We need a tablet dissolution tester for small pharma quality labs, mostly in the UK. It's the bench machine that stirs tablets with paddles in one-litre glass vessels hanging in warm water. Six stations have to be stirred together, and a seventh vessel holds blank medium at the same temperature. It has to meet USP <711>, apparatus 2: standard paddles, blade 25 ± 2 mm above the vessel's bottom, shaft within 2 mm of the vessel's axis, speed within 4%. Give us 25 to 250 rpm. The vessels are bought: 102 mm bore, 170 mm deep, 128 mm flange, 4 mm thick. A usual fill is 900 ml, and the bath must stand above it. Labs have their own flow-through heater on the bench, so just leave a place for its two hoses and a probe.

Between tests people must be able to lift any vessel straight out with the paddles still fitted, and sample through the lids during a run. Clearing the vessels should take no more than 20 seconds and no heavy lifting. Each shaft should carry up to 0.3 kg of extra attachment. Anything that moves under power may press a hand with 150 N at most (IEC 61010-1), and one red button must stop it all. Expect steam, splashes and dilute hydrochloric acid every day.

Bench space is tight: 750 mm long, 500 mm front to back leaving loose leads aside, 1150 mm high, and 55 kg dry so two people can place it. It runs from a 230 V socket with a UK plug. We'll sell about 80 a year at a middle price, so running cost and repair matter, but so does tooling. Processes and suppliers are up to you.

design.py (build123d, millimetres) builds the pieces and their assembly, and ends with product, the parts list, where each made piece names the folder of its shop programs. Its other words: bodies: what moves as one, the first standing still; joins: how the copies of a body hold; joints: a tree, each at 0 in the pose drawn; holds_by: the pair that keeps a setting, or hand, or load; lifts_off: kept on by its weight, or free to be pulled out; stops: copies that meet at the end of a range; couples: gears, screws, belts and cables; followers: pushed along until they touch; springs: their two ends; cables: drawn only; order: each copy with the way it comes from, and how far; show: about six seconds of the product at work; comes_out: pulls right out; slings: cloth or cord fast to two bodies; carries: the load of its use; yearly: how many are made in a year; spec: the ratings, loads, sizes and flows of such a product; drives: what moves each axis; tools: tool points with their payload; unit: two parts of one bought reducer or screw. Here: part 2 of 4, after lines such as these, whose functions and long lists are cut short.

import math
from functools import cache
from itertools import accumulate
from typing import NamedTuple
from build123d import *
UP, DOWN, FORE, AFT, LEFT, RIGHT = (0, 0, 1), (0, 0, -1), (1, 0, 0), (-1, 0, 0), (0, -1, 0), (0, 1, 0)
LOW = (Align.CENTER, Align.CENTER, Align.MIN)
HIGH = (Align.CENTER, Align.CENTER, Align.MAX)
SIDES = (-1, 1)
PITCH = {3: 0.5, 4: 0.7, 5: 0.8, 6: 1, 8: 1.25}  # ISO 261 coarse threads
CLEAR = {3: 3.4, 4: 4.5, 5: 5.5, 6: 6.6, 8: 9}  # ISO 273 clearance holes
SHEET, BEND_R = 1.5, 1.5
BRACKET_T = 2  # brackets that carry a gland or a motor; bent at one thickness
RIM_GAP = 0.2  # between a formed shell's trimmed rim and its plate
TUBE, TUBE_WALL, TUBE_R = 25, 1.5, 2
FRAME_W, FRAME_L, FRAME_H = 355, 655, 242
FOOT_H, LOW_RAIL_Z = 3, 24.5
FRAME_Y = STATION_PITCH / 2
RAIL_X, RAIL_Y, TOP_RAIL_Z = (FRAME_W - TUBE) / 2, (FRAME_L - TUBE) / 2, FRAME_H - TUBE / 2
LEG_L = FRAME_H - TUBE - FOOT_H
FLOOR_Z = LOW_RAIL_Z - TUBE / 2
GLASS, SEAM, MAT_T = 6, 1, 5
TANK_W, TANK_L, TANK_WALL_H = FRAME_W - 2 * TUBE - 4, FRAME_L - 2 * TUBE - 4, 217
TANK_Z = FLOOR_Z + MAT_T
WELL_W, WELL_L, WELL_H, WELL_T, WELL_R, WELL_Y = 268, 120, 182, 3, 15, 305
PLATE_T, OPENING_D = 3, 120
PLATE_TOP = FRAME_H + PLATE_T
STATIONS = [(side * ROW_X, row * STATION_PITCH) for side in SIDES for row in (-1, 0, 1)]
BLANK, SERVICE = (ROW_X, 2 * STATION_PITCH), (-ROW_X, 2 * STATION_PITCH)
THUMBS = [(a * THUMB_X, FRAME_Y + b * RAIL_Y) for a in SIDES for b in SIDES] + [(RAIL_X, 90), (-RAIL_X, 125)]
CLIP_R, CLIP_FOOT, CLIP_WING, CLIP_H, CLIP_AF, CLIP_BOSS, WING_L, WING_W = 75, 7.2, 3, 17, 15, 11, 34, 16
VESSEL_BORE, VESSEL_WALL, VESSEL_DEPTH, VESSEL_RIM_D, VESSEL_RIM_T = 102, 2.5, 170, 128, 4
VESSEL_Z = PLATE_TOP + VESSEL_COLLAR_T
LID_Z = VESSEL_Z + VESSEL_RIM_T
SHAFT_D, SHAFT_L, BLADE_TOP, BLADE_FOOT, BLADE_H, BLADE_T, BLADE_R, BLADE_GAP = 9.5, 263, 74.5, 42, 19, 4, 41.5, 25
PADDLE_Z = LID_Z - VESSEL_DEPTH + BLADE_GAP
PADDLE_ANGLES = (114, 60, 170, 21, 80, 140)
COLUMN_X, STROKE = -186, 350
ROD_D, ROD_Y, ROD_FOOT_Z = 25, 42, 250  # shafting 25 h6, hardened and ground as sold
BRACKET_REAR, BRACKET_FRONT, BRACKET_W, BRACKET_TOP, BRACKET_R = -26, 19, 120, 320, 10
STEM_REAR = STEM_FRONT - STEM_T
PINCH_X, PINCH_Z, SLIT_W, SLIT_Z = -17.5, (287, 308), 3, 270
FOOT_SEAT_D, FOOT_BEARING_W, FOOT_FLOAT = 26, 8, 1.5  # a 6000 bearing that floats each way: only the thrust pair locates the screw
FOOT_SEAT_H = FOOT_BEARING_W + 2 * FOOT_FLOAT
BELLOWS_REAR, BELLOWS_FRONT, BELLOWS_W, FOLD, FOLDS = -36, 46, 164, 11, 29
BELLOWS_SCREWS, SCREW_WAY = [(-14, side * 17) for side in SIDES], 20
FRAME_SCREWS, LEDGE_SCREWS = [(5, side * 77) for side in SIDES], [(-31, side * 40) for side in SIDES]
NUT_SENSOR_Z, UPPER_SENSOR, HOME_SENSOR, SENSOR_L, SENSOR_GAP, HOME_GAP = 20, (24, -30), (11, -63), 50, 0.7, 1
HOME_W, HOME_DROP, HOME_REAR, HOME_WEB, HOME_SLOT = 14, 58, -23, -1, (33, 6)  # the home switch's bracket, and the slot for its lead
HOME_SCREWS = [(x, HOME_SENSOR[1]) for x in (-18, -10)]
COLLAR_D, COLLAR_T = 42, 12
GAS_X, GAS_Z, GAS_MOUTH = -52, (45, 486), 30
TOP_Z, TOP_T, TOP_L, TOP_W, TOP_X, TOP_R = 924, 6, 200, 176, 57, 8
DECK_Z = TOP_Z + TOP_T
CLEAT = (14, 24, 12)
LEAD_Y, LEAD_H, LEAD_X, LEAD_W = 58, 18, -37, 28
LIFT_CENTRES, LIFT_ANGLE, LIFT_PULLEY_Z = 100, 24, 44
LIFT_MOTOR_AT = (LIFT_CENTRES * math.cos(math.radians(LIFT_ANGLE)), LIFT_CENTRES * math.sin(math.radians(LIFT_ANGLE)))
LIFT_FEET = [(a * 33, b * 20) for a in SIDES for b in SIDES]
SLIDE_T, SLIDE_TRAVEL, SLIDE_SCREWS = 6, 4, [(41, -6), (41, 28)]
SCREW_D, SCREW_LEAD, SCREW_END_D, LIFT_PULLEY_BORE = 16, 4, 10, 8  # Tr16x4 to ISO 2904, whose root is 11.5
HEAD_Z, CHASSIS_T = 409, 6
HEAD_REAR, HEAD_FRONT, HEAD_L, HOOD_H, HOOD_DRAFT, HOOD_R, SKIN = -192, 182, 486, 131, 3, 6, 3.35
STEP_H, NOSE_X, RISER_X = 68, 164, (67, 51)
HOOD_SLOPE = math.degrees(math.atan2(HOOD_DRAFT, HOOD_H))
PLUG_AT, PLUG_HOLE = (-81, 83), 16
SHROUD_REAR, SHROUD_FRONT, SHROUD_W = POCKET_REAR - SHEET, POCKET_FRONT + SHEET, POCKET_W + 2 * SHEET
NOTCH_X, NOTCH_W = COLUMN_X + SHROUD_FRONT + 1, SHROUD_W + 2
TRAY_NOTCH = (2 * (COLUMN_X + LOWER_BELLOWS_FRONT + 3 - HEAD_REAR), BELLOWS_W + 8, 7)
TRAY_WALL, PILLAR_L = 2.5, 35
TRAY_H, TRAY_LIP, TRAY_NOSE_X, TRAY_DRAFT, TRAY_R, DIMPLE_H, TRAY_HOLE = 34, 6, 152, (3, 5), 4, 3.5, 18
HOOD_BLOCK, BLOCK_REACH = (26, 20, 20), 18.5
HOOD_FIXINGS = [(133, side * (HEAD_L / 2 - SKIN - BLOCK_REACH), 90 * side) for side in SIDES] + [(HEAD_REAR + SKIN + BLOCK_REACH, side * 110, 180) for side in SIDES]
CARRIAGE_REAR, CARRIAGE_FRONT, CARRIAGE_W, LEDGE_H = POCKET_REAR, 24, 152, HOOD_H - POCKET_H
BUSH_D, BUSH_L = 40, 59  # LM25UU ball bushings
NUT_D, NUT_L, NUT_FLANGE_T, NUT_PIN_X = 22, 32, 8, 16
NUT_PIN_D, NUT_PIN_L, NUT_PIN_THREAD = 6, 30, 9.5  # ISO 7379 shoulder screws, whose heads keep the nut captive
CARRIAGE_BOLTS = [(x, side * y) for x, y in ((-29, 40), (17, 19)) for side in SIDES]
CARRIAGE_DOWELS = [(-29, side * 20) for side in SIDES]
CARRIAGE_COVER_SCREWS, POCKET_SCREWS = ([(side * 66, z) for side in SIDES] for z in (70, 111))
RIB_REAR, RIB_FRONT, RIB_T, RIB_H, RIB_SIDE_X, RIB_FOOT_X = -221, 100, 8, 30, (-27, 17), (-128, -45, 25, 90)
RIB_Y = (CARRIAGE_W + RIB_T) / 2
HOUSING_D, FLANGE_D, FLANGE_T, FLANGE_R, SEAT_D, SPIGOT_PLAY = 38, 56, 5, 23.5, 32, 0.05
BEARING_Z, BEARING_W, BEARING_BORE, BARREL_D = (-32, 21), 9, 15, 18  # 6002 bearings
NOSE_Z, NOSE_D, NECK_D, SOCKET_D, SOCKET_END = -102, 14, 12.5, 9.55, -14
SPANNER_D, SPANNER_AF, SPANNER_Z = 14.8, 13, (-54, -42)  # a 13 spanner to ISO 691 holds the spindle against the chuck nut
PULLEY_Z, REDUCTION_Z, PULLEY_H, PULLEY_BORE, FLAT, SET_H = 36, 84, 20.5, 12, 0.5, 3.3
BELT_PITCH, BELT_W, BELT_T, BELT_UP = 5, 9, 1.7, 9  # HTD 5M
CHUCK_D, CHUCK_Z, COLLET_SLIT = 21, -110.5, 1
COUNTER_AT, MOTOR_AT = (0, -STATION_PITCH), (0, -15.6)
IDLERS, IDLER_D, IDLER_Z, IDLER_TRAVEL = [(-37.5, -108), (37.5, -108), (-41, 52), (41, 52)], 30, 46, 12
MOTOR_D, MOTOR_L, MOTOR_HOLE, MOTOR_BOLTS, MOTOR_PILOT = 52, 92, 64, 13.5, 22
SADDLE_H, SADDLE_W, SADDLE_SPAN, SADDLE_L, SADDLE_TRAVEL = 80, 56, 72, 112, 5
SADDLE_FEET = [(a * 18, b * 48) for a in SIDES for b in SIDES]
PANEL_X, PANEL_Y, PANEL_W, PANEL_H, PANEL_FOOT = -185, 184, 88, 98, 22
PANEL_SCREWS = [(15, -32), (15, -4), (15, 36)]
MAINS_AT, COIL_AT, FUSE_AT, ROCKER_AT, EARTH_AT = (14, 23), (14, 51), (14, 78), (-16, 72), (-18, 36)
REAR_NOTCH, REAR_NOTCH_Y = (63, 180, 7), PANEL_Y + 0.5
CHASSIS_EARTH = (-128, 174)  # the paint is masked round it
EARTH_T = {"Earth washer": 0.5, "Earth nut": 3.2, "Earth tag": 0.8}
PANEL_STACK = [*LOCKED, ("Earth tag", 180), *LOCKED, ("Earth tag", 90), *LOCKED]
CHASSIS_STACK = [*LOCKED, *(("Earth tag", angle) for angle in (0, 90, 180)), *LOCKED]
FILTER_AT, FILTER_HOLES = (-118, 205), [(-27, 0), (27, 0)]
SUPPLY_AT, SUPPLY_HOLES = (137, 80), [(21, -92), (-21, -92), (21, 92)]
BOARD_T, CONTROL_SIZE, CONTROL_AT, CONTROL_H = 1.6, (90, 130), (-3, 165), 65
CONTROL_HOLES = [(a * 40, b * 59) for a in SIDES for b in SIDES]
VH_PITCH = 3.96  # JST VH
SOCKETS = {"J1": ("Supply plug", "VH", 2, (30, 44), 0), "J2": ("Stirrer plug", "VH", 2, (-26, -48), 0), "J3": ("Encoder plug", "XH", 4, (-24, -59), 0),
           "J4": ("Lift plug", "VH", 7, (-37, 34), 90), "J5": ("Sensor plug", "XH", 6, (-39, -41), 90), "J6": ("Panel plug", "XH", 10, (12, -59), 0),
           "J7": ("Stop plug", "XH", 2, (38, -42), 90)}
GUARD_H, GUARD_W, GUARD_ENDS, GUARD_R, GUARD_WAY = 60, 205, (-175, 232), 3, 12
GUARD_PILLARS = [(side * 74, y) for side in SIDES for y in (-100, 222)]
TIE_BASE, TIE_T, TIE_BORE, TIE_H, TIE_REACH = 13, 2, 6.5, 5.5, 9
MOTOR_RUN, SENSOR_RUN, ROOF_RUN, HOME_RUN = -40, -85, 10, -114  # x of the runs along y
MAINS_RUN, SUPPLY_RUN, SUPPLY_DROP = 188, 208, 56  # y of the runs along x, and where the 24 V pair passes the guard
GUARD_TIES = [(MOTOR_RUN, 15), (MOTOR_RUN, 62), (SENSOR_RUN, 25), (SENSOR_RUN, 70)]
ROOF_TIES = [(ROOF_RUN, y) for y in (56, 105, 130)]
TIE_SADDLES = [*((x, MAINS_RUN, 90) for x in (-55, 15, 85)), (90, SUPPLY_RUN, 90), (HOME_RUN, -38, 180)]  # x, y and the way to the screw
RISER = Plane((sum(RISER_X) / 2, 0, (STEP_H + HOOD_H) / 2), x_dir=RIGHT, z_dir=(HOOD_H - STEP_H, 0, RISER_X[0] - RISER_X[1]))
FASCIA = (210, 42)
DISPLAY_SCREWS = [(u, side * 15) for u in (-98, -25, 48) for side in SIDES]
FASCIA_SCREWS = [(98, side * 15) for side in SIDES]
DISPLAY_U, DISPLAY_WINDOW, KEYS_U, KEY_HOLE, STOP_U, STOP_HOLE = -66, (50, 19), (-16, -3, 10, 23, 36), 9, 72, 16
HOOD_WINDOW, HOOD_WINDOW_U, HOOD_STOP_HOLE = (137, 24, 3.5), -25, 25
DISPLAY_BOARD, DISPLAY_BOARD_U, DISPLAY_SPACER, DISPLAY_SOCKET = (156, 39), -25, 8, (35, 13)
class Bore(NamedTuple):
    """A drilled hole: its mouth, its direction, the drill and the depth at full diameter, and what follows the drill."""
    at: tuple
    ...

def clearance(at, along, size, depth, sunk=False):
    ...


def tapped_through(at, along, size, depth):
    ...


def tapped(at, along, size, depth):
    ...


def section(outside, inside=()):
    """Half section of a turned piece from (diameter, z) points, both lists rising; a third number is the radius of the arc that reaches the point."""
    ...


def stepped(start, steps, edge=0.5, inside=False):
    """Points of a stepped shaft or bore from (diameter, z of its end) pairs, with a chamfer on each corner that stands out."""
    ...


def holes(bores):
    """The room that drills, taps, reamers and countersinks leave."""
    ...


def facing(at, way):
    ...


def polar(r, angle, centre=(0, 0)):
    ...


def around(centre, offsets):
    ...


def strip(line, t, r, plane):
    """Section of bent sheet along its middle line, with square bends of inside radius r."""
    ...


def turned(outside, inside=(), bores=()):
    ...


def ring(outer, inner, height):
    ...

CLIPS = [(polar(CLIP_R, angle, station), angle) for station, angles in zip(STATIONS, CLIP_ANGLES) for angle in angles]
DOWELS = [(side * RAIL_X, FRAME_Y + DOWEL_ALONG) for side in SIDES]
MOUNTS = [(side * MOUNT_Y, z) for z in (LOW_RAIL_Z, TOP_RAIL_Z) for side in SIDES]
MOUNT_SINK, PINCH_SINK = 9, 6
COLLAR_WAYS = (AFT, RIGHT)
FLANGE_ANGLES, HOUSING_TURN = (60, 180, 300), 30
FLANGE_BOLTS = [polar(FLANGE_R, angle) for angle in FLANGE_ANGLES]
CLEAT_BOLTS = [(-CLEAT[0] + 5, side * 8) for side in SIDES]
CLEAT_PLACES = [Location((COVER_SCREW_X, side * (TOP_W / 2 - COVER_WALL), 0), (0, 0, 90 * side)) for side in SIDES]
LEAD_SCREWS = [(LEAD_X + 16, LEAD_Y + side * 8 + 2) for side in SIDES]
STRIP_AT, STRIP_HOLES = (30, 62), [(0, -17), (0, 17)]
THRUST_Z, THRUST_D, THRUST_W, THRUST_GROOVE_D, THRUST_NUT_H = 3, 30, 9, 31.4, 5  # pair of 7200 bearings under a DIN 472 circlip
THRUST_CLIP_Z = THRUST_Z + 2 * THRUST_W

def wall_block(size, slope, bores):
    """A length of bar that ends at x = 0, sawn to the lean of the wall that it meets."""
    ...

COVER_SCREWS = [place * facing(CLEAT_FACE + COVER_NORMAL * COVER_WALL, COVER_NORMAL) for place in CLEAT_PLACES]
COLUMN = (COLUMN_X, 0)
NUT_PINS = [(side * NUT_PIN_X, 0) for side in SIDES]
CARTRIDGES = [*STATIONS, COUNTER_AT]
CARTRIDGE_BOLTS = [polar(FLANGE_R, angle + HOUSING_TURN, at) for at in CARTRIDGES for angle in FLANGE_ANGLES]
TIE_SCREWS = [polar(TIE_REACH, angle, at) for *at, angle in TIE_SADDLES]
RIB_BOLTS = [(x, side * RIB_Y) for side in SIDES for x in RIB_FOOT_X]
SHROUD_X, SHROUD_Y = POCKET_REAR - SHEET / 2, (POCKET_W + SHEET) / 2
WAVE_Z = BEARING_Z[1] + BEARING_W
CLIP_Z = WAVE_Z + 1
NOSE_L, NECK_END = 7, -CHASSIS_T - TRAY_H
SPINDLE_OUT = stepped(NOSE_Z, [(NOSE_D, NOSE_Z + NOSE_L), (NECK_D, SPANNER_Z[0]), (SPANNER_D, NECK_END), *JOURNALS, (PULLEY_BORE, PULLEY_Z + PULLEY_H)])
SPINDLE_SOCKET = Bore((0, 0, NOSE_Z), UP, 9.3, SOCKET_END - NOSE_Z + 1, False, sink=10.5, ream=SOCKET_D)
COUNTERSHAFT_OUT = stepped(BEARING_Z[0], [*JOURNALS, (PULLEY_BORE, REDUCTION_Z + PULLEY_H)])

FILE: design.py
def pulley_shaft(outside, bores=()):
    with BuildPart() as part:
        revolve(section(outside), Axis.Z)
        with Locations((PULLEY_BORE / 2 - FLAT, 0, PULLEY_Z + 1)):
            Box(2, PULLEY_BORE, outside[-1][1], align=(Align.MIN, Align.CENTER, Align.MIN), mode=Mode.SUBTRACT)  # flat for the set screws
        if bores:
            add(holes(bores), mode=Mode.SUBTRACT)
    return part.part


def make_spindle():
    with BuildPart() as part:
        add(pulley_shaft(SPINDLE_OUT, [SPINDLE_SOCKET]))
        with Locations((0, 0, SPANNER_Z[0])), PolarLocations(SPANNER_AF / 2, 2):
            Box(2, SPANNER_D, SPANNER_Z[1] - SPANNER_Z[0], align=(Align.MIN, Align.CENTER, Align.MIN), mode=Mode.SUBTRACT)  # close under the tray
    return part.part


def make_countershaft():
    return pulley_shaft(COUNTERSHAFT_OUT)


COLLET_OUT = [(11.4, CHUCK_Z + 0.5), (12.8, NOSE_Z - 4.5), (12.8, NOSE_Z)]
COLLET_IN = [(SHAFT_D, COLLET_OUT[0][1]), (SHAFT_D, NOSE_Z)]
CHUCK_TOP, CHUCK_THREAD_Z, CHUCK_CORE = NOSE_Z + NOSE_L - 1, NOSE_Z - 2, NOSE_D - 1
CHUCK_OUT = stepped(CHUCK_Z, [(CHUCK_D, CHUCK_Z + 11.5), (17, CHUCK_TOP)], 0.6)
CHUCK_IN = [(11.2, CHUCK_Z), (CHUCK_CORE, NOSE_Z - 4), (CHUCK_CORE, CHUCK_THREAD_Z), (NOSE_D, CHUCK_THREAD_Z), (NOSE_D, CHUCK_TOP)]


def make_collet():
    with BuildPart() as part:
        revolve(section(COLLET_OUT, COLLET_IN), Axis.Z)
        with Locations((0, 0, NOSE_Z)):
            Box(10, COLLET_SLIT, 10, align=(Align.MIN, Align.CENTER, Align.MAX), mode=Mode.SUBTRACT)
    return part.part


def make_chuck_nut():
    return turned(CHUCK_OUT, CHUCK_IN)


POST_TOP = IDLER_Z + 6.8
POST_OUT = stepped(0, [(16, IDLER_Z - 5), (11, IDLER_Z), (8, POST_TOP)], 0.4)
POST_BORES = [tapped((0, 0, 0), UP, 6, 11), tapped((0, 0, POST_TOP), DOWN, 4, 9)]
ROLLER_OUT = stepped(-3, [(IDLER_D, 10)])
ROLLER_SEAT, ROLLER_GROOVE = 21.92, (23, 7, 1.1)  # a 608 bearing, pressed in under a DIN 472 circlip: the groove's diameter, height and width
ROLLER_IN = stepped(-3, [(18, 0), (ROLLER_SEAT, ROLLER_GROOVE[1]), (ROLLER_GROOVE[0], sum(ROLLER_GROOVE[1:])), (ROLLER_SEAT, 10)], 0.4, True)


def make_idler_post():
    return turned(POST_OUT, bores=POST_BORES)


def make_idler_roller():
    return turned(ROLLER_OUT, ROLLER_IN)


SADDLE_HALF = [(SADDLE_L / 2, BRACKET_T / 2), ((SADDLE_SPAN - BRACKET_T) / 2, BRACKET_T / 2), ((SADDLE_SPAN - BRACKET_T) / 2, SADDLE_H - BRACKET_T / 2)]
SADDLE_LINE = [*((-y, z) for y, z in SADDLE_HALF), *SADDLE_HALF[::-1]]
MOTOR_SCREWS = [(a * MOTOR_BOLTS, b * MOTOR_BOLTS) for a in SIDES for b in SIDES]


def make_motor_bracket():
    with BuildPart() as part:
        extrude(strip(SADDLE_LINE, BRACKET_T, BRACKET_T, Plane.YZ), SADDLE_W / 2, both=True)
        with BuildSketch():
            Circle(MOTOR_PILOT / 2 + 0.2)
            with Locations(*MOTOR_SCREWS):
                Circle(CLEAR[4] / 2)
            with Locations(*SADDLE_FEET):
                SlotCenterToCenter(SADDLE_TRAVEL, CLEAR[4], 90)  # tension the reduction belt
        extrude(amount=SADDLE_H, mode=Mode.SUBTRACT)
    return part.part


GUARD_HALF = [((GUARD_W - SHEET) / 2, RIB_H + 2), ((GUARD_W - SHEET) / 2, GUARD_H + SHEET / 2)]
GUARD_LINE = [*((-x, z) for x, z in GUARD_HALF), *GUARD_HALF[::-1]]


def make_belt_guard():  # its skirts end just above the ribs
    with BuildPart() as part:
        extrude(strip(GUARD_LINE, SHEET, GUARD_R, Plane.XZ.offset(-GUARD_ENDS[0])), GUARD_ENDS[1] - GUARD_ENDS[0], dir=RIGHT)
        with BuildSketch(Plane.XY.offset(GUARD_H)):
            with Locations(MOTOR_AT):
                RectangleRounded(SADDLE_W + 3, SADDLE_SPAN + SADDLE_TRAVEL + 3, 2)
            # fixings; room for the countershaft, the control board's spacers and a key at the motor's feet; ways for leads
            for places, d in ((GUARD_PILLARS, CLEAR[3]), ([COUNTER_AT], PULLEY_BORE + 4), (around(CONTROL_AT, CONTROL_HOLES) + around(MOTOR_AT, SADDLE_FEET), 8),
                              ([(MOTOR_RUN, MOTOR_AT[1]), (SUPPLY_DROP, SUPPLY_RUN)], GUARD_WAY)):
                with Locations(*places):
                    Circle(d / 2)
        extrude(amount=SHEET, mode=Mode.SUBTRACT)
    return part.part


PANEL_LINE = [(BRACKET_T / 2, PANEL_H), (BRACKET_T / 2, BRACKET_T / 2), (PANEL_FOOT, BRACKET_T / 2)]


def make_rear_panel():
    with BuildPart() as part:
        extrude(strip(PANEL_LINE, BRACKET_T, BRACKET_T, Plane.XZ), PANEL_W / 2, both=True)
        with BuildSketch(Plane.YZ):
            for at, d in ((MAINS_AT, 16.2), (COIL_AT, 12.2), (FUSE_AT, 12.2), (EARTH_AT, CLEAR[4])):
                with Locations(at):
                    Circle(d / 2)
            with Locations(ROCKER_AT):
                Rectangle(12.9, 19.2)
        extrude(amount=BRACKET_T, mode=Mode.SUBTRACT)
        add(holes([clearance((*at, BRACKET_T), DOWN, 4, BRACKET_T) for at in PANEL_SCREWS]), mode=Mode.SUBTRACT)
    return part.part


@cache
def hood_skin():
    with BuildPart() as part:
        with BuildSketch(Plane.XZ):
            Polygon((HEAD_REAR, 0), (HEAD_FRONT, 0), (NOSE_X, STEP_H), (RISER_X[0], STEP_H), (RISER_X[1], HOOD_H), (HEAD_REAR + HOOD_DRAFT, HOOD_H), align=None)
        extrude(amount=HEAD_L, both=True)
        with BuildSketch(Plane.YZ):
            Trapezoid(HEAD_L, HOOD_H, 90 - HOOD_SLOPE, align=(Align.CENTER, Align.MIN))
        extrude(amount=HEAD_L, both=True, mode=Mode.INTERSECT)
        fillet(part.edges().filter_by_position(Axis.Z, 1, HOOD_H), HOOD_R)
    return part.part


PLUG_NORMAL = Vector(0, -HOOD_H, HOOD_DRAFT).normalized()
PLUG_FACE = (PLUG_AT[0], -HEAD_L / 2 + HOOD_DRAFT * PLUG_AT[1] / HOOD_H, PLUG_AT[1])
HOOD_BORES = [Bore(PLUG_FACE, tuple(-PLUG_NORMAL), PLUG_HOLE, SKIN),
              *(clearance(tuple(RISER.from_local_coords(at)), tuple(-RISER.z_dir), 3, SKIN) for at in DISPLAY_SCREWS + FASCIA_SCREWS)]


def make_hood():
    with BuildPart() as part:
        add(hood_skin())
        offset(amount=-SKIN, openings=part.faces().sort_by(Axis.Z)[0])
        split(bisect_by=Plane.XY.offset(RIM_GAP))
        with Locations((NOTCH_X, 0, -1)):
            Box(100, NOTCH_W, HOOD_H + 2, align=(Align.MAX, Align.CENTER, Align.MIN), mode=Mode.SUBTRACT)
        with BuildSketch(Plane.YZ.offset(HEAD_REAR)):
            with Locations((REAR_NOTCH_Y, 0)):
                RectangleRounded(*REAR_NOTCH)
        extrude(amount=6, mode=Mode.SUBTRACT)
        with BuildSketch(RISER):
            with Locations((HOOD_WINDOW_U, 0)):
                RectangleRounded(*HOOD_WINDOW)
            with Locations((STOP_U, 0)):
                Circle(HOOD_STOP_HOLE / 2)
        extrude(amount=SKIN + 1, both=True, mode=Mode.SUBTRACT)
        add(holes(HOOD_BORES), mode=Mode.SUBTRACT)
    return part.part


HOOD_BLOCK_BORES = [tapped((-BLOCK_REACH, 0, 0), UP, 4, 12)]


def make_hood_block():
    return wall_block(HOOD_BLOCK, HOOD_SLOPE, HOOD_BLOCK_BORES)


@cache
def tray_skin():
    """Its rim lies at z = 0."""
    rear, front, half = HEAD_REAR - 1, HEAD_FRONT + 2, HEAD_L / 2 + 1
    with BuildPart() as part:
        with BuildSketch(Plane.XZ):
            Polygon((rear, 0), (rear + TRAY_DRAFT[0], -TRAY_H), (TRAY_NOSE_X, -TRAY_H), (front - 0.5, -TRAY_LIP), (front, 0), align=None)
        extrude(amount=HEAD_L, both=True)
        with BuildSketch(Plane.YZ):
            Polygon((-half, 0), (TRAY_DRAFT[1] - half, -TRAY_H), (half - TRAY_DRAFT[1], -TRAY_H), (half, 0), align=None)
        extrude(amount=HEAD_L, both=True, mode=Mode.INTERSECT)
        fillet(part.edges().filter_by_position(Axis.Z, -TRAY_H, -1), TRAY_R)
        with Locations(*[(x, y, -TRAY_H) for x, y, _ in HOOD_FIXINGS]):
            Cone(6.5, 12, DIMPLE_H, align=HIGH)
    return part.part


TRAY_BORES = [*(Bore((*at, -TRAY_H), UP, TRAY_HOLE, TRAY_WALL) for at in STATIONS), *(clearance((x, y, -TRAY_H - DIMPLE_H), UP, 4, TRAY_WALL) for x, y, _ in HOOD_FIXINGS)]


def make_tray():
    with BuildPart() as part:
        add(tray_skin())
        offset(amount=-TRAY_WALL, openings=part.faces().sort_by(Axis.Z)[-1])
        split(bisect_by=Plane.XY.offset(-RIM_GAP), keep=Keep.BOTTOM)
        with BuildSketch():
            with Locations((HEAD_REAR, 0)):
                RectangleRounded(*TRAY_NOTCH)
        extrude(amount=TRAY_H + 1, both=True, mode=Mode.SUBTRACT)
        add(holes(TRAY_BORES), mode=Mode.SUBTRACT)
    return part.part


def make_fascia():
    with BuildPart() as part:
        with BuildSketch():
            RectangleRounded(*FASCIA, 3)
            with Locations((DISPLAY_U, 0)):
                RectangleRounded(*DISPLAY_WINDOW, 1, mode=Mode.SUBTRACT)
            for places, d in (([(u, 0) for u in KEYS_U], KEY_HOLE), ([(STOP_U, 0)], STOP_HOLE + 0.2), (DISPLAY_SCREWS + FASCIA_SCREWS, CLEAR[3])):
                with Locations(*places):
                    Circle(d / 2, mode=Mode.SUBTRACT)
        extrude(amount=SHEET)
    return part.part


def make_window():
    with BuildPart() as part:
        with BuildSketch():
            RectangleRounded(DISPLAY_WINDOW[0] + 3, DISPLAY_WINDOW[1] + 3, 3.5)
        extrude(amount=2)
    return part.part


def bare_board(size, mounts, pins=()):
    with BuildPart() as part:
        with BuildSketch():
            Rectangle(*size)
            with Locations(*mounts):
                Circle(1.6, mode=Mode.SUBTRACT)
            for at in pins:
                with Locations(at):
                    Circle(0.85, mode=Mode.SUBTRACT)
        extrude(amount=BOARD_T)
    return part.part


DISPLAY_HOLES = around((-DISPLAY_BOARD_U, 0), DISPLAY_SCREWS)


def make_control_board():
    power_pins = [polar(VH_PITCH * (k - (ways - 1) / 2), angle, at) for _, series, ways, at, angle in SOCKETS.values() if series == "VH" for k in range(ways)]
    return bare_board(CONTROL_SIZE, CONTROL_HOLES, power_pins)


def make_display_board():
    return bare_board(DISPLAY_BOARD, DISPLAY_HOLES)


# ---------------------------------------------------------------- standard parts and bought units
def socket_screw(size, length, head, key):
    """A shank under a head of (diameter, z) points, with a hexagon socket."""
    with BuildPart() as part:
        revolve(section([(0.8 * size, -length), (size, 0.12 * size - length), *head]), Axis.Z)
        with BuildSketch(Plane.XY.offset(head[-1][1])):
            RegularPolygon(key / 2, 6, major_radius=False)
        extrude(amount=-0.4 * size, mode=Mode.SUBTRACT)
    return part.part


@cache
def cap_screw(size, length):
    d, key = {3: (5.5, 2.5), 4: (7, 3), 5: (8.5, 4), 6: (10, 5), 8: (13, 6)}[size]
    return socket_screw(size, length, [(size, 0), (d, 0), (d, 0.9 * size), (0.9 * d, size)], key)


@cache
def button_screw(size, length):
    d, key = 1.9 * size, {3: 2, 4: 2.5, 5: 3}[size]
    return socket_screw(size, length, [(size, 0), (d, 0), (d, 0.08 * size), (1.25 * key, 0.55 * size, size)], key)


@cache
def sunk_screw(size, length):
    return socket_screw(size, length, [(size, -0.62 * size), (2.24 * size, 0)], 4)


def shoulder_screw():
    return socket_screw(5, NUT_PIN_L + NUT_PIN_THREAD, [(5, -NUT_PIN_L), (NUT_PIN_D, -NUT_PIN_L), (NUT_PIN_D, 0), (10, 0), (10, 4), (9, 4.5)], 3)


@cache
def set_screw(size, length):
    return socket_screw(size, length, [(size, 0)], size / 2)


@cache
def pan_screw(size, length):
    d = {3: 5.6, 4: 8}[size]
    with BuildPart() as part:
        revolve(section([(0.8 * size, -length), (size, 0.12 * size - length), (size, 0), (d, 0), (d, 0.36 * size), (0.57 * d, 0.8 * size)]), Axis.Z)
        with Locations(*[Location((0, 0, 0.8 * size), (0, 0, angle)) for angle in (45, 135)]):
            Box(size, 0.2 * size, 0.4 * size, align=HIGH, mode=Mode.SUBTRACT)
    return part.part


def slotted_screw(length):
    """ISO 1580 M3."""
    with BuildPart() as part:
        revolve(section([(2.4, -length), (3, 0.4 - length), (3, 0), (5.6, 0), (5.6, 0.9), (3.8, 1.8, 0.9)]), Axis.Z)
        with Locations(Location((0, 0, 1.8), (0, 0, 45))):
            Box(6, 0.8, 0.8, align=HIGH, mode=Mode.SUBTRACT)
    return part.part


@cache
def nut(size, flats, height):
    with BuildPart() as part:
        with BuildSketch():
            RegularPolygon(flats / 2, 6, major_radius=False)
        extrude(amount=height)
        edge = 0.06 * flats
        revolve(section([(flats, 0), (1.16 * flats, edge), (1.16 * flats, height - edge), (flats, height)], [(size, 0), (size, height)]), Axis.Z, mode=Mode.INTERSECT)
    return part.part


def inner_ring(bore, outside, width):
    return ring(bore + 0.32 * (outside - bore), bore, width)


def outer_ring(bore, outside, width):
    """With its balls and seals."""
    shield, race = bore + 0.32 * (outside - bore) + 0.1, outside - 0.28 * (outside - bore)
    return turned([(outside, 0), (outside, width)], [(race, 0), (race, 0.3), (shield, 0.3), (shield, width - 0.3), (race, width - 0.3), (race, width)])


def circlip(groove, inner, t):
    with BuildPart() as part:
        add(ring(groove - 0.1, inner, t))
        Box(groove, inner / 4, 2, align=(Align.MIN, Align.CENTER, Align.MIN), mode=Mode.SUBTRACT)
    return part.part


def serrated_washer():
    """DIN 6798 A for M4, pressed flat."""
    with BuildPart() as part:
        with BuildSketch():
            Circle(4)
            Circle(4.3 / 2, mode=Mode.SUBTRACT)
            with PolarLocations(4, 11):
                Rectangle(1.6, 0.4, mode=Mode.SUBTRACT)
        extrude(amount=EARTH_T["Earth washer"])
    return part.part


def gland(size, flats, dome, height, bore):
    with BuildPart() as part:
        revolve(section([(size, -8), (size, 5.5), (dome, 5.5), (dome, height - 6), (0.72 * dome, height, 8)], [(bore, -8), (bore, height)]), Axis.Z)
        add(nut(size - 1, flats, 3.5))
    return part.part


def pulley_tip(teeth):
    return teeth * BELT_PITCH / math.pi / 2 - 0.57


@cache
def pulley(teeth, bore):
    """HTD 5M, flanged, with its hub below and a tapped hole for a set screw."""
    tip = pulley_tip(teeth)
    with BuildPart() as part:
        with BuildSketch(Plane.XY.offset(BELT_UP - 1.5)):
            Circle(tip)
            with PolarLocations(tip - 0.6, teeth):
                Circle(1.55, mode=Mode.SUBTRACT)
        extrude(amount=BELT_W + 3)
        with Locations((0, 0, BELT_UP - 2.5), (0, 0, PULLEY_H - 1)):
            Cylinder(tip + 2.5, 1, align=LOW)
        Cylinder(bore / 2 + 6, BELT_UP - 2.5, align=LOW)
        Cylinder(bore / 2, PULLEY_H, align=LOW, mode=Mode.SUBTRACT)
        add(holes([tapped_through((bore / 2 + 6, 0, SET_H), AFT, 4, 6)]), mode=Mode.SUBTRACT)
    return part.part


def belt_line(wheels, shift):
    """The area inside a belt that runs round each (centre, radius) in turn, counter-clockwise; a negative radius is an idler on its back."""
    runs = []
    for (a, ra), (b, rb) in zip(wheels, wheels[1:] + wheels[:1]):
        heading = math.degrees(math.atan2(b[1] - a[1], b[0] - a[0]) - math.asin((rb - ra) / math.dist(a, b)))
        runs.append((polar(ra + shift, heading - 90, a), polar(rb + shift, heading - 90, b)))
    with BuildSketch() as sketch:
        with BuildLine():
            for (start, end), (leave, _) in zip(runs, runs[1:] + runs[:1]):
                Line(start, end)
                TangentArc(end, leave, tangent=Vector(end) - Vector(start))
        make_face()
    return sketch.sketch


def belt(wheels):
    """Its corded back; the teeth lie in the pulleys' grooves."""
    with BuildPart() as part:
        extrude(belt_line(wheels, BELT_T), BELT_W, dir=UP)
        extrude(belt_line(wheels, 0), BELT_W, dir=UP, mode=Mode.SUBTRACT)
    return part.part


TOOTHED, PLAIN = pulley_tip(24), -IDLER_D / 2 - BELT_T
SPINDLE_WHEELS = [(STATIONS[0], TOOTHED), (IDLERS[0], PLAIN), (COUNTER_AT, TOOTHED), (IDLERS[1], PLAIN), (STATIONS[3], TOOTHED), (STATIONS[4], TOOTHED),
                  (IDLERS[3], PLAIN), (STATIONS[5], TOOTHED), (STATIONS[2], TOOTHED), (IDLERS[2], PLAIN), (STATIONS[1], TOOTHED)]


def bellows(length, front, fold, folds):
    """Pleated coated fabric, 0.4 thick; it ends in a valley each way."""
    half_fold = length / (2 * folds)
    wall = 0.4 * math.hypot(fold, half_fold) / half_fold
    with BuildPart() as part:
        for inset, mode in ((0, Mode.ADD), (wall, Mode.SUBTRACT)):
            rims = [Wire.make_rect(front - BELLOWS_REAR - 2 * shrink, BELLOWS_W - 2 * shrink, Plane(((front + BELLOWS_REAR) / 2, 0, k * half_fold)))
                    for k in range(2 * folds + 1) for shrink in [inset + (k + 1) % 2 * (fold - wall)]]
            add(Solid.make_loft(rims, ruled=True), mode=mode)
    return part.part


def block(*boxes, bores=()):
    """A bought unit's outside from (length, width, height, x, y, z) boxes that stand on their z."""
    with BuildPart() as part:
        for length, width, height, *at in boxes:
            with Locations(tuple(at)):
                Box(length, width, height, align=LOW)
        if bores:
            add(holes(bores), mode=Mode.SUBTRACT)
    return part.part


def spacer(length):
    """Hexagon, M3, male below and female above."""
    return nut(2, 5.5, length) + turned([(3, -6), (3, length)]) - holes([tapped((0, 0, length), DOWN, 3, 8)])


def cable_tie(base):
    """Drawn shut round a bundle that runs along y."""
    with BuildPart() as part:
        add(base)
        with BuildSketch(Plane.XZ):
            with Locations((0, TIE_H)):
                Circle(TIE_BORE / 2 + 1)
                Circle(TIE_BORE / 2, mode=Mode.SUBTRACT)
        extrude(amount=1.25, both=True)
    return part.part


def foot():
    with BuildPart() as part:
        with BuildSketch():
            RectangleRounded(TUBE, TUBE, TUBE_R)
        extrude(amount=FOOT_H)
        chamfer(part.edges().group_by(Axis.Z)[0], 1)
        with BuildSketch():
            RectangleRounded(TUBE - 2 * TUBE_WALL, TUBE - 2 * TUBE_WALL, 2)
        extrude(amount=FOOT_H + 12)
        with Locations((0, 0, FOOT_H)):
            Box(17, 17, 12, align=LOW, mode=Mode.SUBTRACT)
    return part.part


def vessel():
    r, centre = VESSEL_BORE / 2, VESSEL_RIM_T - VESSEL_DEPTH + VESSEL_BORE / 2
    with BuildPart() as part:
        with BuildSketch(Plane.XZ):
            with BuildLine():
                Polyline((r + VESSEL_WALL, centre), (r + VESSEL_WALL, 0), (VESSEL_RIM_D / 2, 0), (VESSEL_RIM_D / 2, VESSEL_RIM_T), (r, VESSEL_RIM_T), (r, centre))
                for radius in (r, r + VESSEL_WALL):
                    CenterArc((0, centre), radius, -90, 90)
                Line((0, centre - r), (0, centre - r - VESSEL_WALL))
            make_face()
        revolve(axis=Axis.Z)
    return part.part


def ball_stud(reach):
    """For gas springs: a 10 mm ball on M8 x 12."""
    with BuildPart() as part:
        revolve(section([(7, -12), (8, -11.5), (8, 0), (7, 0), (7, reach - 2)]), Axis.Z)
        add(nut(6, 13, reach - 9))
        with Locations((0, 0, reach)):
            Sphere(5)
    return part.part


def hood_plug():
    with BuildPart() as part:
        barb = -SKIN - 0.1
        revolve(section([(PLUG_HOLE - 0.6, -7), (PLUG_HOLE + 0.8, barb - 0.5), (PLUG_HOLE + 0.8, barb), (PLUG_HOLE, barb), (PLUG_HOLE, 0), (21, 0), (20, 0.8), (12, 1.2)],
                        [(14, -7), (14, 0), (0, 0), (0, 1.2)]), Axis.Z)
        with PolarLocations(0, 3, 0, 180):
            Box(20, 2, 7, align=HIGH, mode=Mode.SUBTRACT)
    return part.part


def ball_socket():
    """It opens toward +x and screws onto the gas spring's M6 end."""
    with BuildPart() as part:
        revolve(section([(13, -10), (16, -8), (16, 5), (12, SOCKET_L)]), Axis.Z)
        add(holes([tapped((0, 0, SOCKET_L), DOWN, 6, 7)]), mode=Mode.SUBTRACT)
        Sphere(5.03, mode=Mode.SUBTRACT)
        Cylinder(4.7, 12, rotation=(0, 90, 0), align=LOW, mode=Mode.SUBTRACT)
    return part.part


def shaft_with_flat(outside, d, start):
    with BuildPart() as part:
        revolve(section(outside), Axis.Z)
        with Locations((d / 2 - FLAT, 0, start)):
            Box(2, d, 30, align=(Align.MIN, Align.CENTER, Align.MIN), mode=Mode.SUBTRACT)
    return part.part


def stirrer_motor():
    """Its face lies at z = 0; the encoder is on the tail, the terminal box on the side."""
    with BuildPart() as part:
        revolve(section([(40, -MOTOR_L - 18), (40, -MOTOR_L), (MOTOR_D, -MOTOR_L), (MOTOR_D, 0), (MOTOR_PILOT, 0), (MOTOR_PILOT, 2)]), Axis.Z)
        with Locations((-MOTOR_D / 2, 0, -50)):
            Box(8, 16, 10)
        add(holes([Bore((0, 0, 2), DOWN, 8.06, 42, False, flat=True), *(tapped((*at, 0), DOWN, 4, 8) for at in MOTOR_SCREWS)]), mode=Mode.SUBTRACT)
    return part.part


def lift_motor():
    """Worm gearbox on four feet, with motor and brake along -y."""
    with BuildPart() as part:
        Box(76, 56, 4, align=LOW)
        Box(54, 56, 40, align=LOW)
        fillet(part.edges().filter_by(Axis.Z), 4)
        for d, length in ((42, 96), (37, 120)):
            with Locations((6, -20, 22)):
                Cylinder(d / 2, length - 20, rotation=(90, 0, 0), align=LOW)
        add(holes([Bore((0, 0, 40), DOWN, LIFT_PULLEY_BORE + 0.06, 30, False, flat=True), *(clearance((*at, 4), DOWN, 4, 4) for at in LIFT_FEET)]), mode=Mode.SUBTRACT)
    return part.part


def lift_nut():
    with BuildPart() as part:
        with BuildSketch():
            Circle(NUT_PIN_X + 5)
            Rectangle(60, 24, mode=Mode.INTERSECT)
        extrude(amount=-NUT_FLANGE_T)
        revolve(section([(NUT_D, 0), (NUT_D, NUT_L - 1), (NUT_D - 2, NUT_L)]), Axis.Z)
        add(holes([Bore((0, 0, -NUT_FLANGE_T), UP, SCREW_D + 0.1, NUT_FLANGE_T + NUT_L),
                   *(Bore((*at, -NUT_FLANGE_T), UP, NUT_PIN_D + 0.2, NUT_FLANGE_T, sink=NUT_PIN_D + 1) for at in NUT_PINS)]), mode=Mode.SUBTRACT)
    return part.part


def mains_plug():
    """BS 1363, lying on its back."""
    with BuildPart() as part:
        with BuildSketch() as sketch:
            Polygon((-22, -24), (4, -24), (24, -12), (24, 12), (4, 24), (-22, 24), align=None)
            fillet(sketch.vertices(), 7)
        extrude(amount=21)
        fillet(part.edges().group_by(Axis.Z)[0], 4)
        chamfer(part.edges().group_by(Axis.Z)[-1], 1)
        with Locations(facing((-22, 0, 11), AFT)):  # ribbed cord guard
            Cone(5, 3.5, 14, align=LOW)
            for k in range(4):
                with Locations((0, 0, 3.8 * k)):
                    Cylinder(6.5 - k / 2, 2.6, align=LOW)
        for x, y, *size in ((13, 0, 8, 4, 22.7), *((-9.2, side * 11.1, 4, 6.35, 17.7) for side in SIDES)):
            with Locations((x, y, 21)):
                Box(*size, align=LOW)
            chamfer(part.faces(Select.LAST).sort_by(Axis.Z)[-1].edges(), 1)
    return part.part


PLUG_H = {"VH": 16.5, "XH": 9.8}


def plug(series, ways):
    """A JST header with its keyed plug in it."""
    length, width = {"VH": (VH_PITCH * ways, 8.5), "XH": (2.5 * ways + 2.4, 5.75)}[series]
    return block((length, width, PLUG_H[series], 0, 0, 0))


GLAND_L = 22
COIL_TOP = Vector(COLUMN_X + LEAD_X - GLAND_L, LEAD_Y, DECK_Z + LEAD_H - 5)
COIL_FOOT = Vector(PANEL_X - GLAND_L, PANEL_Y + COIL_AT[0], HEAD_Z + COIL_AT[1] + 5)
COIL_TAIL, COIL_TURNS, COIL_R, COIL_D = 26, 28, 6.5, 5


def coiled_lead():
    length = (COIL_TOP - COIL_FOOT).length - 2 * COIL_TAIL
    with BuildPart() as part:
        with BuildLine():
            path = Helix(length / COIL_TURNS, length, COIL_R, (0, 0, COIL_TAIL))
        with BuildSketch(Plane(path @ 0, z_dir=path % 0)):
            Circle(COIL_D / 2)
        sweep(is_frenet=True)
    return part.part


def thread(male, d, start, end, pitch=None):
    return {"male": male, "d": d, "pitch": pitch or PITCH[d], "from": list(start), "to": list(end)}


def spacer_threads(length):
    return [thread(True, 3, (0, 0, 0), (0, 0, -6)), thread(False, 3, (0, 0, length), (0, 0, length - 8))]


def pulley_thread(bore):
    return [thread(False, 4, (bore / 2 + 6, 0, SET_H), (bore / 2, 0, SET_H))]


SCREW_FOOT_Z, SCREW_THREAD_END = BRACKET_TOP - FOOT_SEAT_H + FOOT_FLOAT - DECK_Z, THRUST_CLIP_Z + 2 * THRUST_NUT_H + 2
# The screw's thread belongs to the bought set, and is drawn plain
LEAD_SCREW = stepped(SCREW_FOOT_Z, [(SCREW_END_D, SCREW_FOOT_Z + FOOT_BEARING_W), (SCREW_D, THRUST_Z), (SCREW_END_D, SCREW_THREAD_END), (LIFT_PULLEY_BORE, SLIDE_T + LIFT_PULLEY_Z + PULLEY_H)], 0.4)
GAS_L = GAS_Z[1] - GAS_Z[0]
SOCKET_L = 18
GAS_ROD = [(6, SOCKET_L - 6), (6, SOCKET_L), (8, SOCKET_L), (8, GAS_L - 33)]
GAS_BARREL = [(15, GAS_MOUTH - GAS_L), (18, GAS_MOUTH + 2 - GAS_L), (18, -SOCKET_L - 3), (12, -SOCKET_L), (6, -SOCKET_L), (6, 6 - SOCKET_L)]
GAS_BORE = [(8.06, GAS_MOUTH - GAS_L), (8.06, -28), (0, -28), (0, 6 - SOCKET_L)]
UPPER_BELLOWS_Z, LOWER_BELLOWS_Z, CAP_TOP = HEAD_Z + LEDGE_H + SHEET, BRACKET_TOP + SHEET, HEAD_Z + HOOD_H + SHEET
UNDER_HEAD, GUARD_TOP, ROOF_Z = HEAD_Z - CHASSIS_T, HEAD_Z + GUARD_H + SHEET, HEAD_Z + HOOD_H - SKIN


# ---------------------------------------------------------------- where each copy stands
def at_z(points, z, turn=(0, 0, 0)):
    return [Location((*p[:2], z), turn) for p in points]


def each(places, *moves):
    return [place * move for place in places for move in moves]


FLIP, ALONG_Y, OUT_X = (180, 0, 0), (0, 0, 90), (0, 90, 0)
ON_COLUMN, ON_DECK, ON_HEAD, ON_CARRIAGE = Pos(COLUMN_X, 0, 0), Pos(COLUMN_X, 0, DECK_Z), Pos(0, 0, HEAD_Z), Pos(COLUMN_X, 0, HEAD_Z)
ON_RISER, ON_PANEL = ON_HEAD * RISER.location, Pos(PANEL_X, PANEL_Y, HEAD_Z)
ON_CONTROL = Pos(*CONTROL_AT, HEAD_Z + CONTROL_H)
ON_DISPLAY = ON_RISER * Pos(DISPLAY_BOARD_U, 0, -SKIN - DISPLAY_SPACER)
ON_LIFT_MOTOR, ON_MOTOR = ON_DECK * Pos(*LIFT_MOTOR_AT, SLIDE_T), ON_HEAD * Pos(*MOTOR_AT, SADDLE_H - BRACKET_T)
CORNERS = [(a * RAIL_X, FRAME_Y + b * RAIL_Y) for a in SIDES for b in SIDES]
SPINDLES = [Location((*at, HEAD_Z), (0, 0, angle)) for at, angle in zip(STATIONS, PADDLE_ANGLES)]
SHAFTS = [*SPINDLES, Pos(*COUNTER_AT, HEAD_Z)]
CLIP_PLACES = [Location((*at, PLATE_TOP), (0, 0, angle + 90)) for at, angle in CLIPS]
RODS = [(COLUMN_X, side * ROD_Y) for side in SIDES]
ON_IDLERS = at_z(IDLERS, HEAD_Z)

COLLARS = [Pos(COLUMN_X, ROD_Y, z) for z in (UNDER_HEAD - COLLAR_T, CAP_TOP + STROKE)]
SENSORS = [ON_CARRIAGE * facing((NUT_D / 2 + SENSOR_GAP, 0, NUT_SENSOR_Z), FORE), ON_COLUMN * Pos(*UPPER_SENSOR, CAP_TOP + STROKE + SENSOR_GAP),
           ON_COLUMN * Pos(*HOME_SENSOR, LOWER_BELLOWS_Z + HOME_GAP)]
SIDE_Y = TANK_L / 2 - GLASS - SEAM / 2


def on_panel(at, depth=0):
    return ON_PANEL * Plane((depth, *at), x_dir=UP, z_dir=AFT).location


def stacked(base, stack):
    """Name and place of each piece on a stud, one on another."""
    heights = accumulate((EARTH_T[name] for name, _ in stack), initial=0)
    return [(name, base * Location((0, 0, z), (0, 0, angle))) for (name, angle), z in zip(stack, heights)]


EARTHING = stacked(on_panel(EARTH_AT, BRACKET_T) * Rot(0, 180, 0), PANEL_STACK) + stacked(ON_HEAD * Pos(*CHASSIS_EARTH), CHASSIS_STACK)


def set_screw_in(place, bore):
    return place * Location((bore / 2 - FLAT + 6, 0, SET_H), OUT_X)


AT = {
    "Leg": at_z(CORNERS, FOOT_H + LEG_L / 2, OUT_X),
    "Top front rail": at_z([(RAIL_X, FRAME_Y)], TOP_RAIL_Z, (0, 0, -90)),
    "Top rear rail": at_z([(-RAIL_X, FRAME_Y)], TOP_RAIL_Z, ALONG_Y),
    "Top end rail": [Location((0, FRAME_Y + side * RAIL_Y, TOP_RAIL_Z), (0, 0, 90 - 90 * side)) for side in SIDES],
    "Low front rail": at_z([(RAIL_X, FRAME_Y)], LOW_RAIL_Z, ALONG_Y),
    "Low rear rail": at_z([(-RAIL_X, FRAME_Y)], LOW_RAIL_Z, ALONG_Y),
    "Low end rail": at_z([(0, FRAME_Y + side * RAIL_Y) for side in SIDES], LOW_RAIL_Z),
    "Tank tray": [Pos(0, FRAME_Y, FLOOR_Z - SHEET)],
    "Foot": at_z(CORNERS, 0),
    "Column bush": [facing((-FRAME_W / 2, y, z), AFT) for y, z in MOUNTS],
    "Plate dowel": at_z(DOWELS, FRAME_H - TUBE),
    "Plate stud": at_z(THUMBS, FRAME_H),
    "Tank mat": [Pos(0, FRAME_Y, FLOOR_Z)],
    "Floor pane": [Pos(0, FRAME_Y, TANK_Z)],
    "Side pane": at_z([(side * (TANK_W - GLASS) / 2, FRAME_Y) for side in SIDES], TANK_Z + GLASS),
    "End pane": at_z([(0, FRAME_Y + side * (TANK_L - GLASS) / 2) for side in SIDES], TANK_Z + GLASS),
    "Tank seam": at_z([(a * (TANK_W - GLASS) / 2, FRAME_Y + b * SIDE_Y) for a in SIDES for b in SIDES], TANK_Z + GLASS),
    "Heater well": [Pos(0, WELL_Y, TANK_Z + GLASS)],
    "Vessel plate": [Pos(0, 0, FRAME_H)],
    "Thumb nut": at_z(THUMBS, PLATE_TOP),
    "Clip": CLIP_PLACES,
    "Clip washer": each(CLIP_PLACES, Pos(0, 0, CLIP_H)),
    "Clip screw": each(CLIP_PLACES, Pos(0, 0, CLIP_H + 0.5)),
    "Clip nut": each(CLIP_PLACES, Pos(0, 0, -PLATE_T - 2.5)),
    "Vessel": at_z([*STATIONS, BLANK], VESSEL_Z),
    "Vessel collar": at_z([*STATIONS, BLANK], PLATE_TOP),
    "Lid": at_z([*STATIONS, BLANK], LID_Z),
    "Column bracket": [ON_COLUMN],
    "Bracket screw": [ON_COLUMN * facing((STEM_REAR + MOUNT_SINK, y, z), AFT) for y, z in MOUNTS],
    "Pinch screw": [ON_COLUMN * facing((PINCH_X, side * (BRACKET_W / 2 - PINCH_SINK), z), (0, side, 0)) for side in SIDES for z in PINCH_Z],
    "Foot bearing": [ON_DECK * Pos(0, 0, SCREW_FOOT_Z)],
    "Guide rod": at_z(RODS, ROD_FOOT_Z),
    "Rod screw": at_z(RODS, DECK_Z),
    "Stop collar": COLLARS,
    "Collar screw": each(COLLARS, *[facing(Vector(way) * (ROD_D / 2 + 8) + Vector(0, 0, COLLAR_T / 2), way) for way in COLLAR_WAYS]),
    "Bellows plate": [ON_COLUMN * Pos(0, 0, BRACKET_TOP)],
    "Bushing cap": [ON_CARRIAGE * Pos(0, 0, HOOD_H)],
    "Bellows screw": [ON_COLUMN * Pos(*at, z) for z in (LOWER_BELLOWS_Z, CAP_TOP) for at in BELLOWS_SCREWS],
    "Bellows foot": [ON_CARRIAGE * Pos(0, 0, LEDGE_H)],
    "Bellows frame": [ON_COLUMN * Pos(0, 0, TOP_Z - SHEET)],
    "Bellows frame screw": each([ON_COLUMN], *at_z(LEDGE_SCREWS, UPPER_BELLOWS_Z), *at_z(FRAME_SCREWS, TOP_Z - SHEET, FLIP)),
    "Lower bellows": [ON_COLUMN * Pos(0, 0, LOWER_BELLOWS_Z)],
    "Upper bellows": [ON_COLUMN * Pos(0, 0, UPPER_BELLOWS_Z)],
    "Long ball stud": [ON_COLUMN * facing((STEM_REAR, 0, GAS_Z[0]), AFT)],
    "Short ball stud": [ON_COLUMN * facing((SHROUD_REAR, 0, GAS_Z[1]), AFT)],
    "Gas spring rod": [ON_COLUMN * Pos(GAS_X, 0, GAS_Z[0])],
    "Gas spring barrel": [ON_COLUMN * Pos(GAS_X, 0, GAS_Z[1])],
    "Ball socket": [ON_COLUMN * Pos(GAS_X, 0, GAS_Z[0]), ON_COLUMN * Location((GAS_X, 0, GAS_Z[1]), FLIP)],
    "Top plate": [ON_COLUMN * Pos(0, 0, TOP_Z)],
    "Deck": [ON_DECK],
    "Screw housing screw": each([ON_DECK], *at_z(FLANGE_BOLTS, FLANGE_T)),
    "Thrust bearing": [ON_DECK * Pos(0, 0, THRUST_Z + k * THRUST_W) for k in range(2)],
    "Thrust nut": [ON_DECK * Pos(0, 0, THRUST_CLIP_Z + z) for z in (0, THRUST_NUT_H)],  # the second locks the first
    "Thrust circlip": [ON_DECK * Pos(0, 0, THRUST_CLIP_Z)],
    "Circlip": each(SHAFTS, Pos(0, 0, CLIP_Z)),
    "Lift motor": [ON_LIFT_MOTOR],
    "Lift motor washer": each([ON_LIFT_MOTOR], *at_z(LIFT_FEET, 4)),
    "Lift motor screw": each([ON_LIFT_MOTOR], *at_z(LIFT_FEET, 4.8)),
    "Slide washer": each([ON_DECK], *at_z(SLIDE_SCREWS, SLIDE_T)),
    "Slide screw": each([ON_DECK], *at_z(SLIDE_SCREWS, SLIDE_T + 1)),
    "Lift pulley": each([ON_DECK * Pos(0, 0, SLIDE_T), ON_LIFT_MOTOR], Pos(0, 0, LIFT_PULLEY_Z)),
    "Lift belt": [ON_DECK * Pos(0, 0, SLIDE_T + LIFT_PULLEY_Z + BELT_UP)],
    "Limit switch": SENSORS,
    "Switch nut": [ON_CARRIAGE * facing((CARRIAGE_FRONT, 0, NUT_SENSOR_Z), FORE), ON_DECK * Pos(*UPPER_SENSOR),
                   *(ON_COLUMN * Pos(*HOME_SENSOR, UNDER_HEAD - HOME_DROP + z) for z in (BRACKET_T, -4))],
    "Home bracket": [ON_COLUMN * Pos(0, HOME_SENSOR[1], UNDER_HEAD)],
    "Home screw": at_z(around(COLUMN, HOME_SCREWS), UNDER_HEAD - BRACKET_T, FLIP),
    "Cover cleat": each([ON_DECK], *CLEAT_PLACES),
    "Cleat screw": each(each([ON_DECK], *CLEAT_PLACES), *at_z(CLEAT_BOLTS, CLEAT[2])),
    "Cover screw": each([ON_DECK], *COVER_SCREWS),
    "Lead bracket": [ON_DECK * Pos(LEAD_X, LEAD_Y)],
    "Lead bracket screw": each([ON_DECK], *at_z(LEAD_SCREWS, BRACKET_T)),
    "Lead gland": [on_panel(COIL_AT), ON_DECK * facing((LEAD_X, LEAD_Y, LEAD_H), AFT)],
    "Lead gland nut": [on_panel(COIL_AT, BRACKET_T + 6) * Rot(0, 0, 90), ON_DECK * Plane((LEAD_X + BRACKET_T, LEAD_Y, LEAD_H), x_dir=RIGHT, z_dir=FORE).location],
    "Terminal strip": [ON_DECK * Pos(*STRIP_AT)],
    "Terminal screw": each([ON_DECK], *at_z(around(STRIP_AT, STRIP_HOLES), 3)),
    "Coiled lead": [facing(COIL_FOOT, COIL_TOP - COIL_FOOT)],
    "Head": [ON_HEAD],
    "Chassis": [Pos(0, 0, UNDER_HEAD)],
    "Carriage": [ON_CARRIAGE],
    "Ball bushing": [Pos(*at, HEAD_Z + z) for z in (0, HOOD_H - BUSH_L) for at in RODS],
    "Bush spacer": at_z(RODS, HEAD_Z + BUSH_L),
    "Carriage dowel": at_z(around(COLUMN, CARRIAGE_DOWELS), UNDER_HEAD + 0.5),
    "Carriage screw": at_z(around(COLUMN, CARRIAGE_BOLTS), UNDER_HEAD, FLIP),
    "Lift nut": [ON_COLUMN * Pos(0, 0, UNDER_HEAD)],
    "Lift nut pin": at_z(around(COLUMN, NUT_PINS), HEAD_Z - NUT_PIN_L, FLIP),
    "Rib": at_z([(0, side * RIB_Y) for side in SIDES], HEAD_Z),
    "Rib screw": at_z(RIB_BOLTS, UNDER_HEAD, FLIP),
    "Rib side screw": [ON_CARRIAGE * facing((x, side * (SHROUD_Y + SHEET / 2), RIB_H / 2), (0, side, 0)) for side in SIDES for x in RIB_SIDE_X],
    "Carriage cover screw": [ON_CARRIAGE * facing((SHROUD_REAR, y, z), AFT) for y, z in CARRIAGE_COVER_SCREWS],
    "Pocket screw": [ON_CARRIAGE * facing((SHROUD_REAR, y, z), AFT) for y, z in POCKET_SCREWS],
    "Spindle housing": at_z(CARTRIDGES, HEAD_Z, (0, 0, HOUSING_TURN)),
    "Housing screw": at_z(CARTRIDGE_BOLTS, HEAD_Z + FLANGE_T),
    "Spindle bearing": each(SHAFTS, *[Pos(0, 0, z) for z in BEARING_Z]),
    "Bearing spacer": each(SHAFTS, Pos(0, 0, BEARING_Z[0] + BEARING_W)),
    "Preload washer": each(SHAFTS, Pos(0, 0, WAVE_Z)),
    "Spindle": SPINDLES,
    "Countershaft": SHAFTS[6:],
    "Spindle pulley": each(SHAFTS, Pos(0, 0, PULLEY_Z)),
    "Reduction pulley": [SHAFTS[6] * Pos(0, 0, REDUCTION_Z)],
    "Motor pulley": [ON_HEAD * Pos(*MOTOR_AT, REDUCTION_Z)],
    "Paddle shaft": each(SPINDLES, Pos(0, 0, PADDLE_Z - HEAD_Z)),
    "Blade": each(SPINDLES, Location((0, BLADE_T / 2, PADDLE_Z - HEAD_Z), (90, 0, 0))),
    "Idler post": ON_IDLERS,
    "Idler": each(ON_IDLERS, Pos(0, 0, IDLER_Z)),
    "Idler circlip": each(ON_IDLERS, Pos(0, 0, IDLER_Z + ROLLER_GROOVE[1])),
    "Idler washer": each(ON_IDLERS, Pos(0, 0, IDLER_Z + 7)),
    "Idler screw": each(ON_IDLERS, Pos(0, 0, IDLER_Z + 7.8)),
    "Post washer": at_z(IDLERS, UNDER_HEAD - 1.6),
    "Post screw": at_z(IDLERS, UNDER_HEAD - 1.6, FLIP),
    "Spindle belt": [ON_HEAD * Pos(0, 0, PULLEY_Z + BELT_UP)],
    "Reduction belt": [ON_HEAD * Pos(0, 0, REDUCTION_Z + BELT_UP)],
    "Edge grommet": [Pos(*MOTOR_AT, UNDER_HEAD)],
    "Motor bracket": [ON_HEAD * Pos(*MOTOR_AT)],
    "Stirrer motor": [ON_MOTOR],
    "Motor screw": each([ON_MOTOR], *at_z(MOTOR_SCREWS, BRACKET_T)),
    "Motor bracket screw": at_z(around(MOTOR_AT, SADDLE_FEET), HEAD_Z + BRACKET_T),
    "Rear panel": [ON_PANEL],
    "Panel screw": each([ON_PANEL], *at_z(PANEL_SCREWS, BRACKET_T)),
    "Mains gland": [on_panel(MAINS_AT)],
    "Mains gland nut": [on_panel(MAINS_AT, BRACKET_T + 8) * Rot(0, 0, 90)],
    "Fuse holder": [on_panel(FUSE_AT)],
    "Fuse holder nut": [on_panel(FUSE_AT, BRACKET_T + 3)],
    "Mains switch": [on_panel(ROCKER_AT)],
    "Earth stud": [on_panel(EARTH_AT)],
    "Earth screw": at_z([CHASSIS_EARTH], UNDER_HEAD, FLIP),
    **{piece: [place for name, place in EARTHING if name == piece] for piece in EARTH_T},
    "Mains filter": [ON_HEAD * Pos(*FILTER_AT)],
    "Filter screw": at_z(around(FILTER_AT, FILTER_HOLES), HEAD_Z + 2),
    "Power supply": [ON_HEAD * Pos(*SUPPLY_AT)],
    "Supply screw": at_z(around(SUPPLY_AT, SUPPLY_HOLES), HEAD_Z + 3),
    "Control spacer": at_z(around(CONTROL_AT, CONTROL_HOLES), HEAD_Z),
    "Guard pillar": at_z(GUARD_PILLARS, HEAD_Z),
    "Guard screw": at_z(GUARD_PILLARS, GUARD_TOP),
    "Cable tie": [*at_z(GUARD_TIES, GUARD_TOP), *at_z(ROOF_TIES, ROOF_Z, FLIP)],
    "Tie saddle": [Location((*at, HEAD_Z), (0, 0, angle)) for *at, angle in TIE_SADDLES],
    "Tie screw": at_z(TIE_SCREWS, HEAD_Z + TIE_T),
    "Control board": [ON_CONTROL],
    "Board screw": [*each([ON_CONTROL], *at_z(CONTROL_HOLES, BOARD_T)), *each([ON_DISPLAY], *at_z(DISPLAY_HOLES, -BOARD_T, FLIP))],
    **{name: [ON_CONTROL * Location((*at, BOARD_T), (0, 0, angle))] for name, _, _, at, angle in SOCKETS.values()},
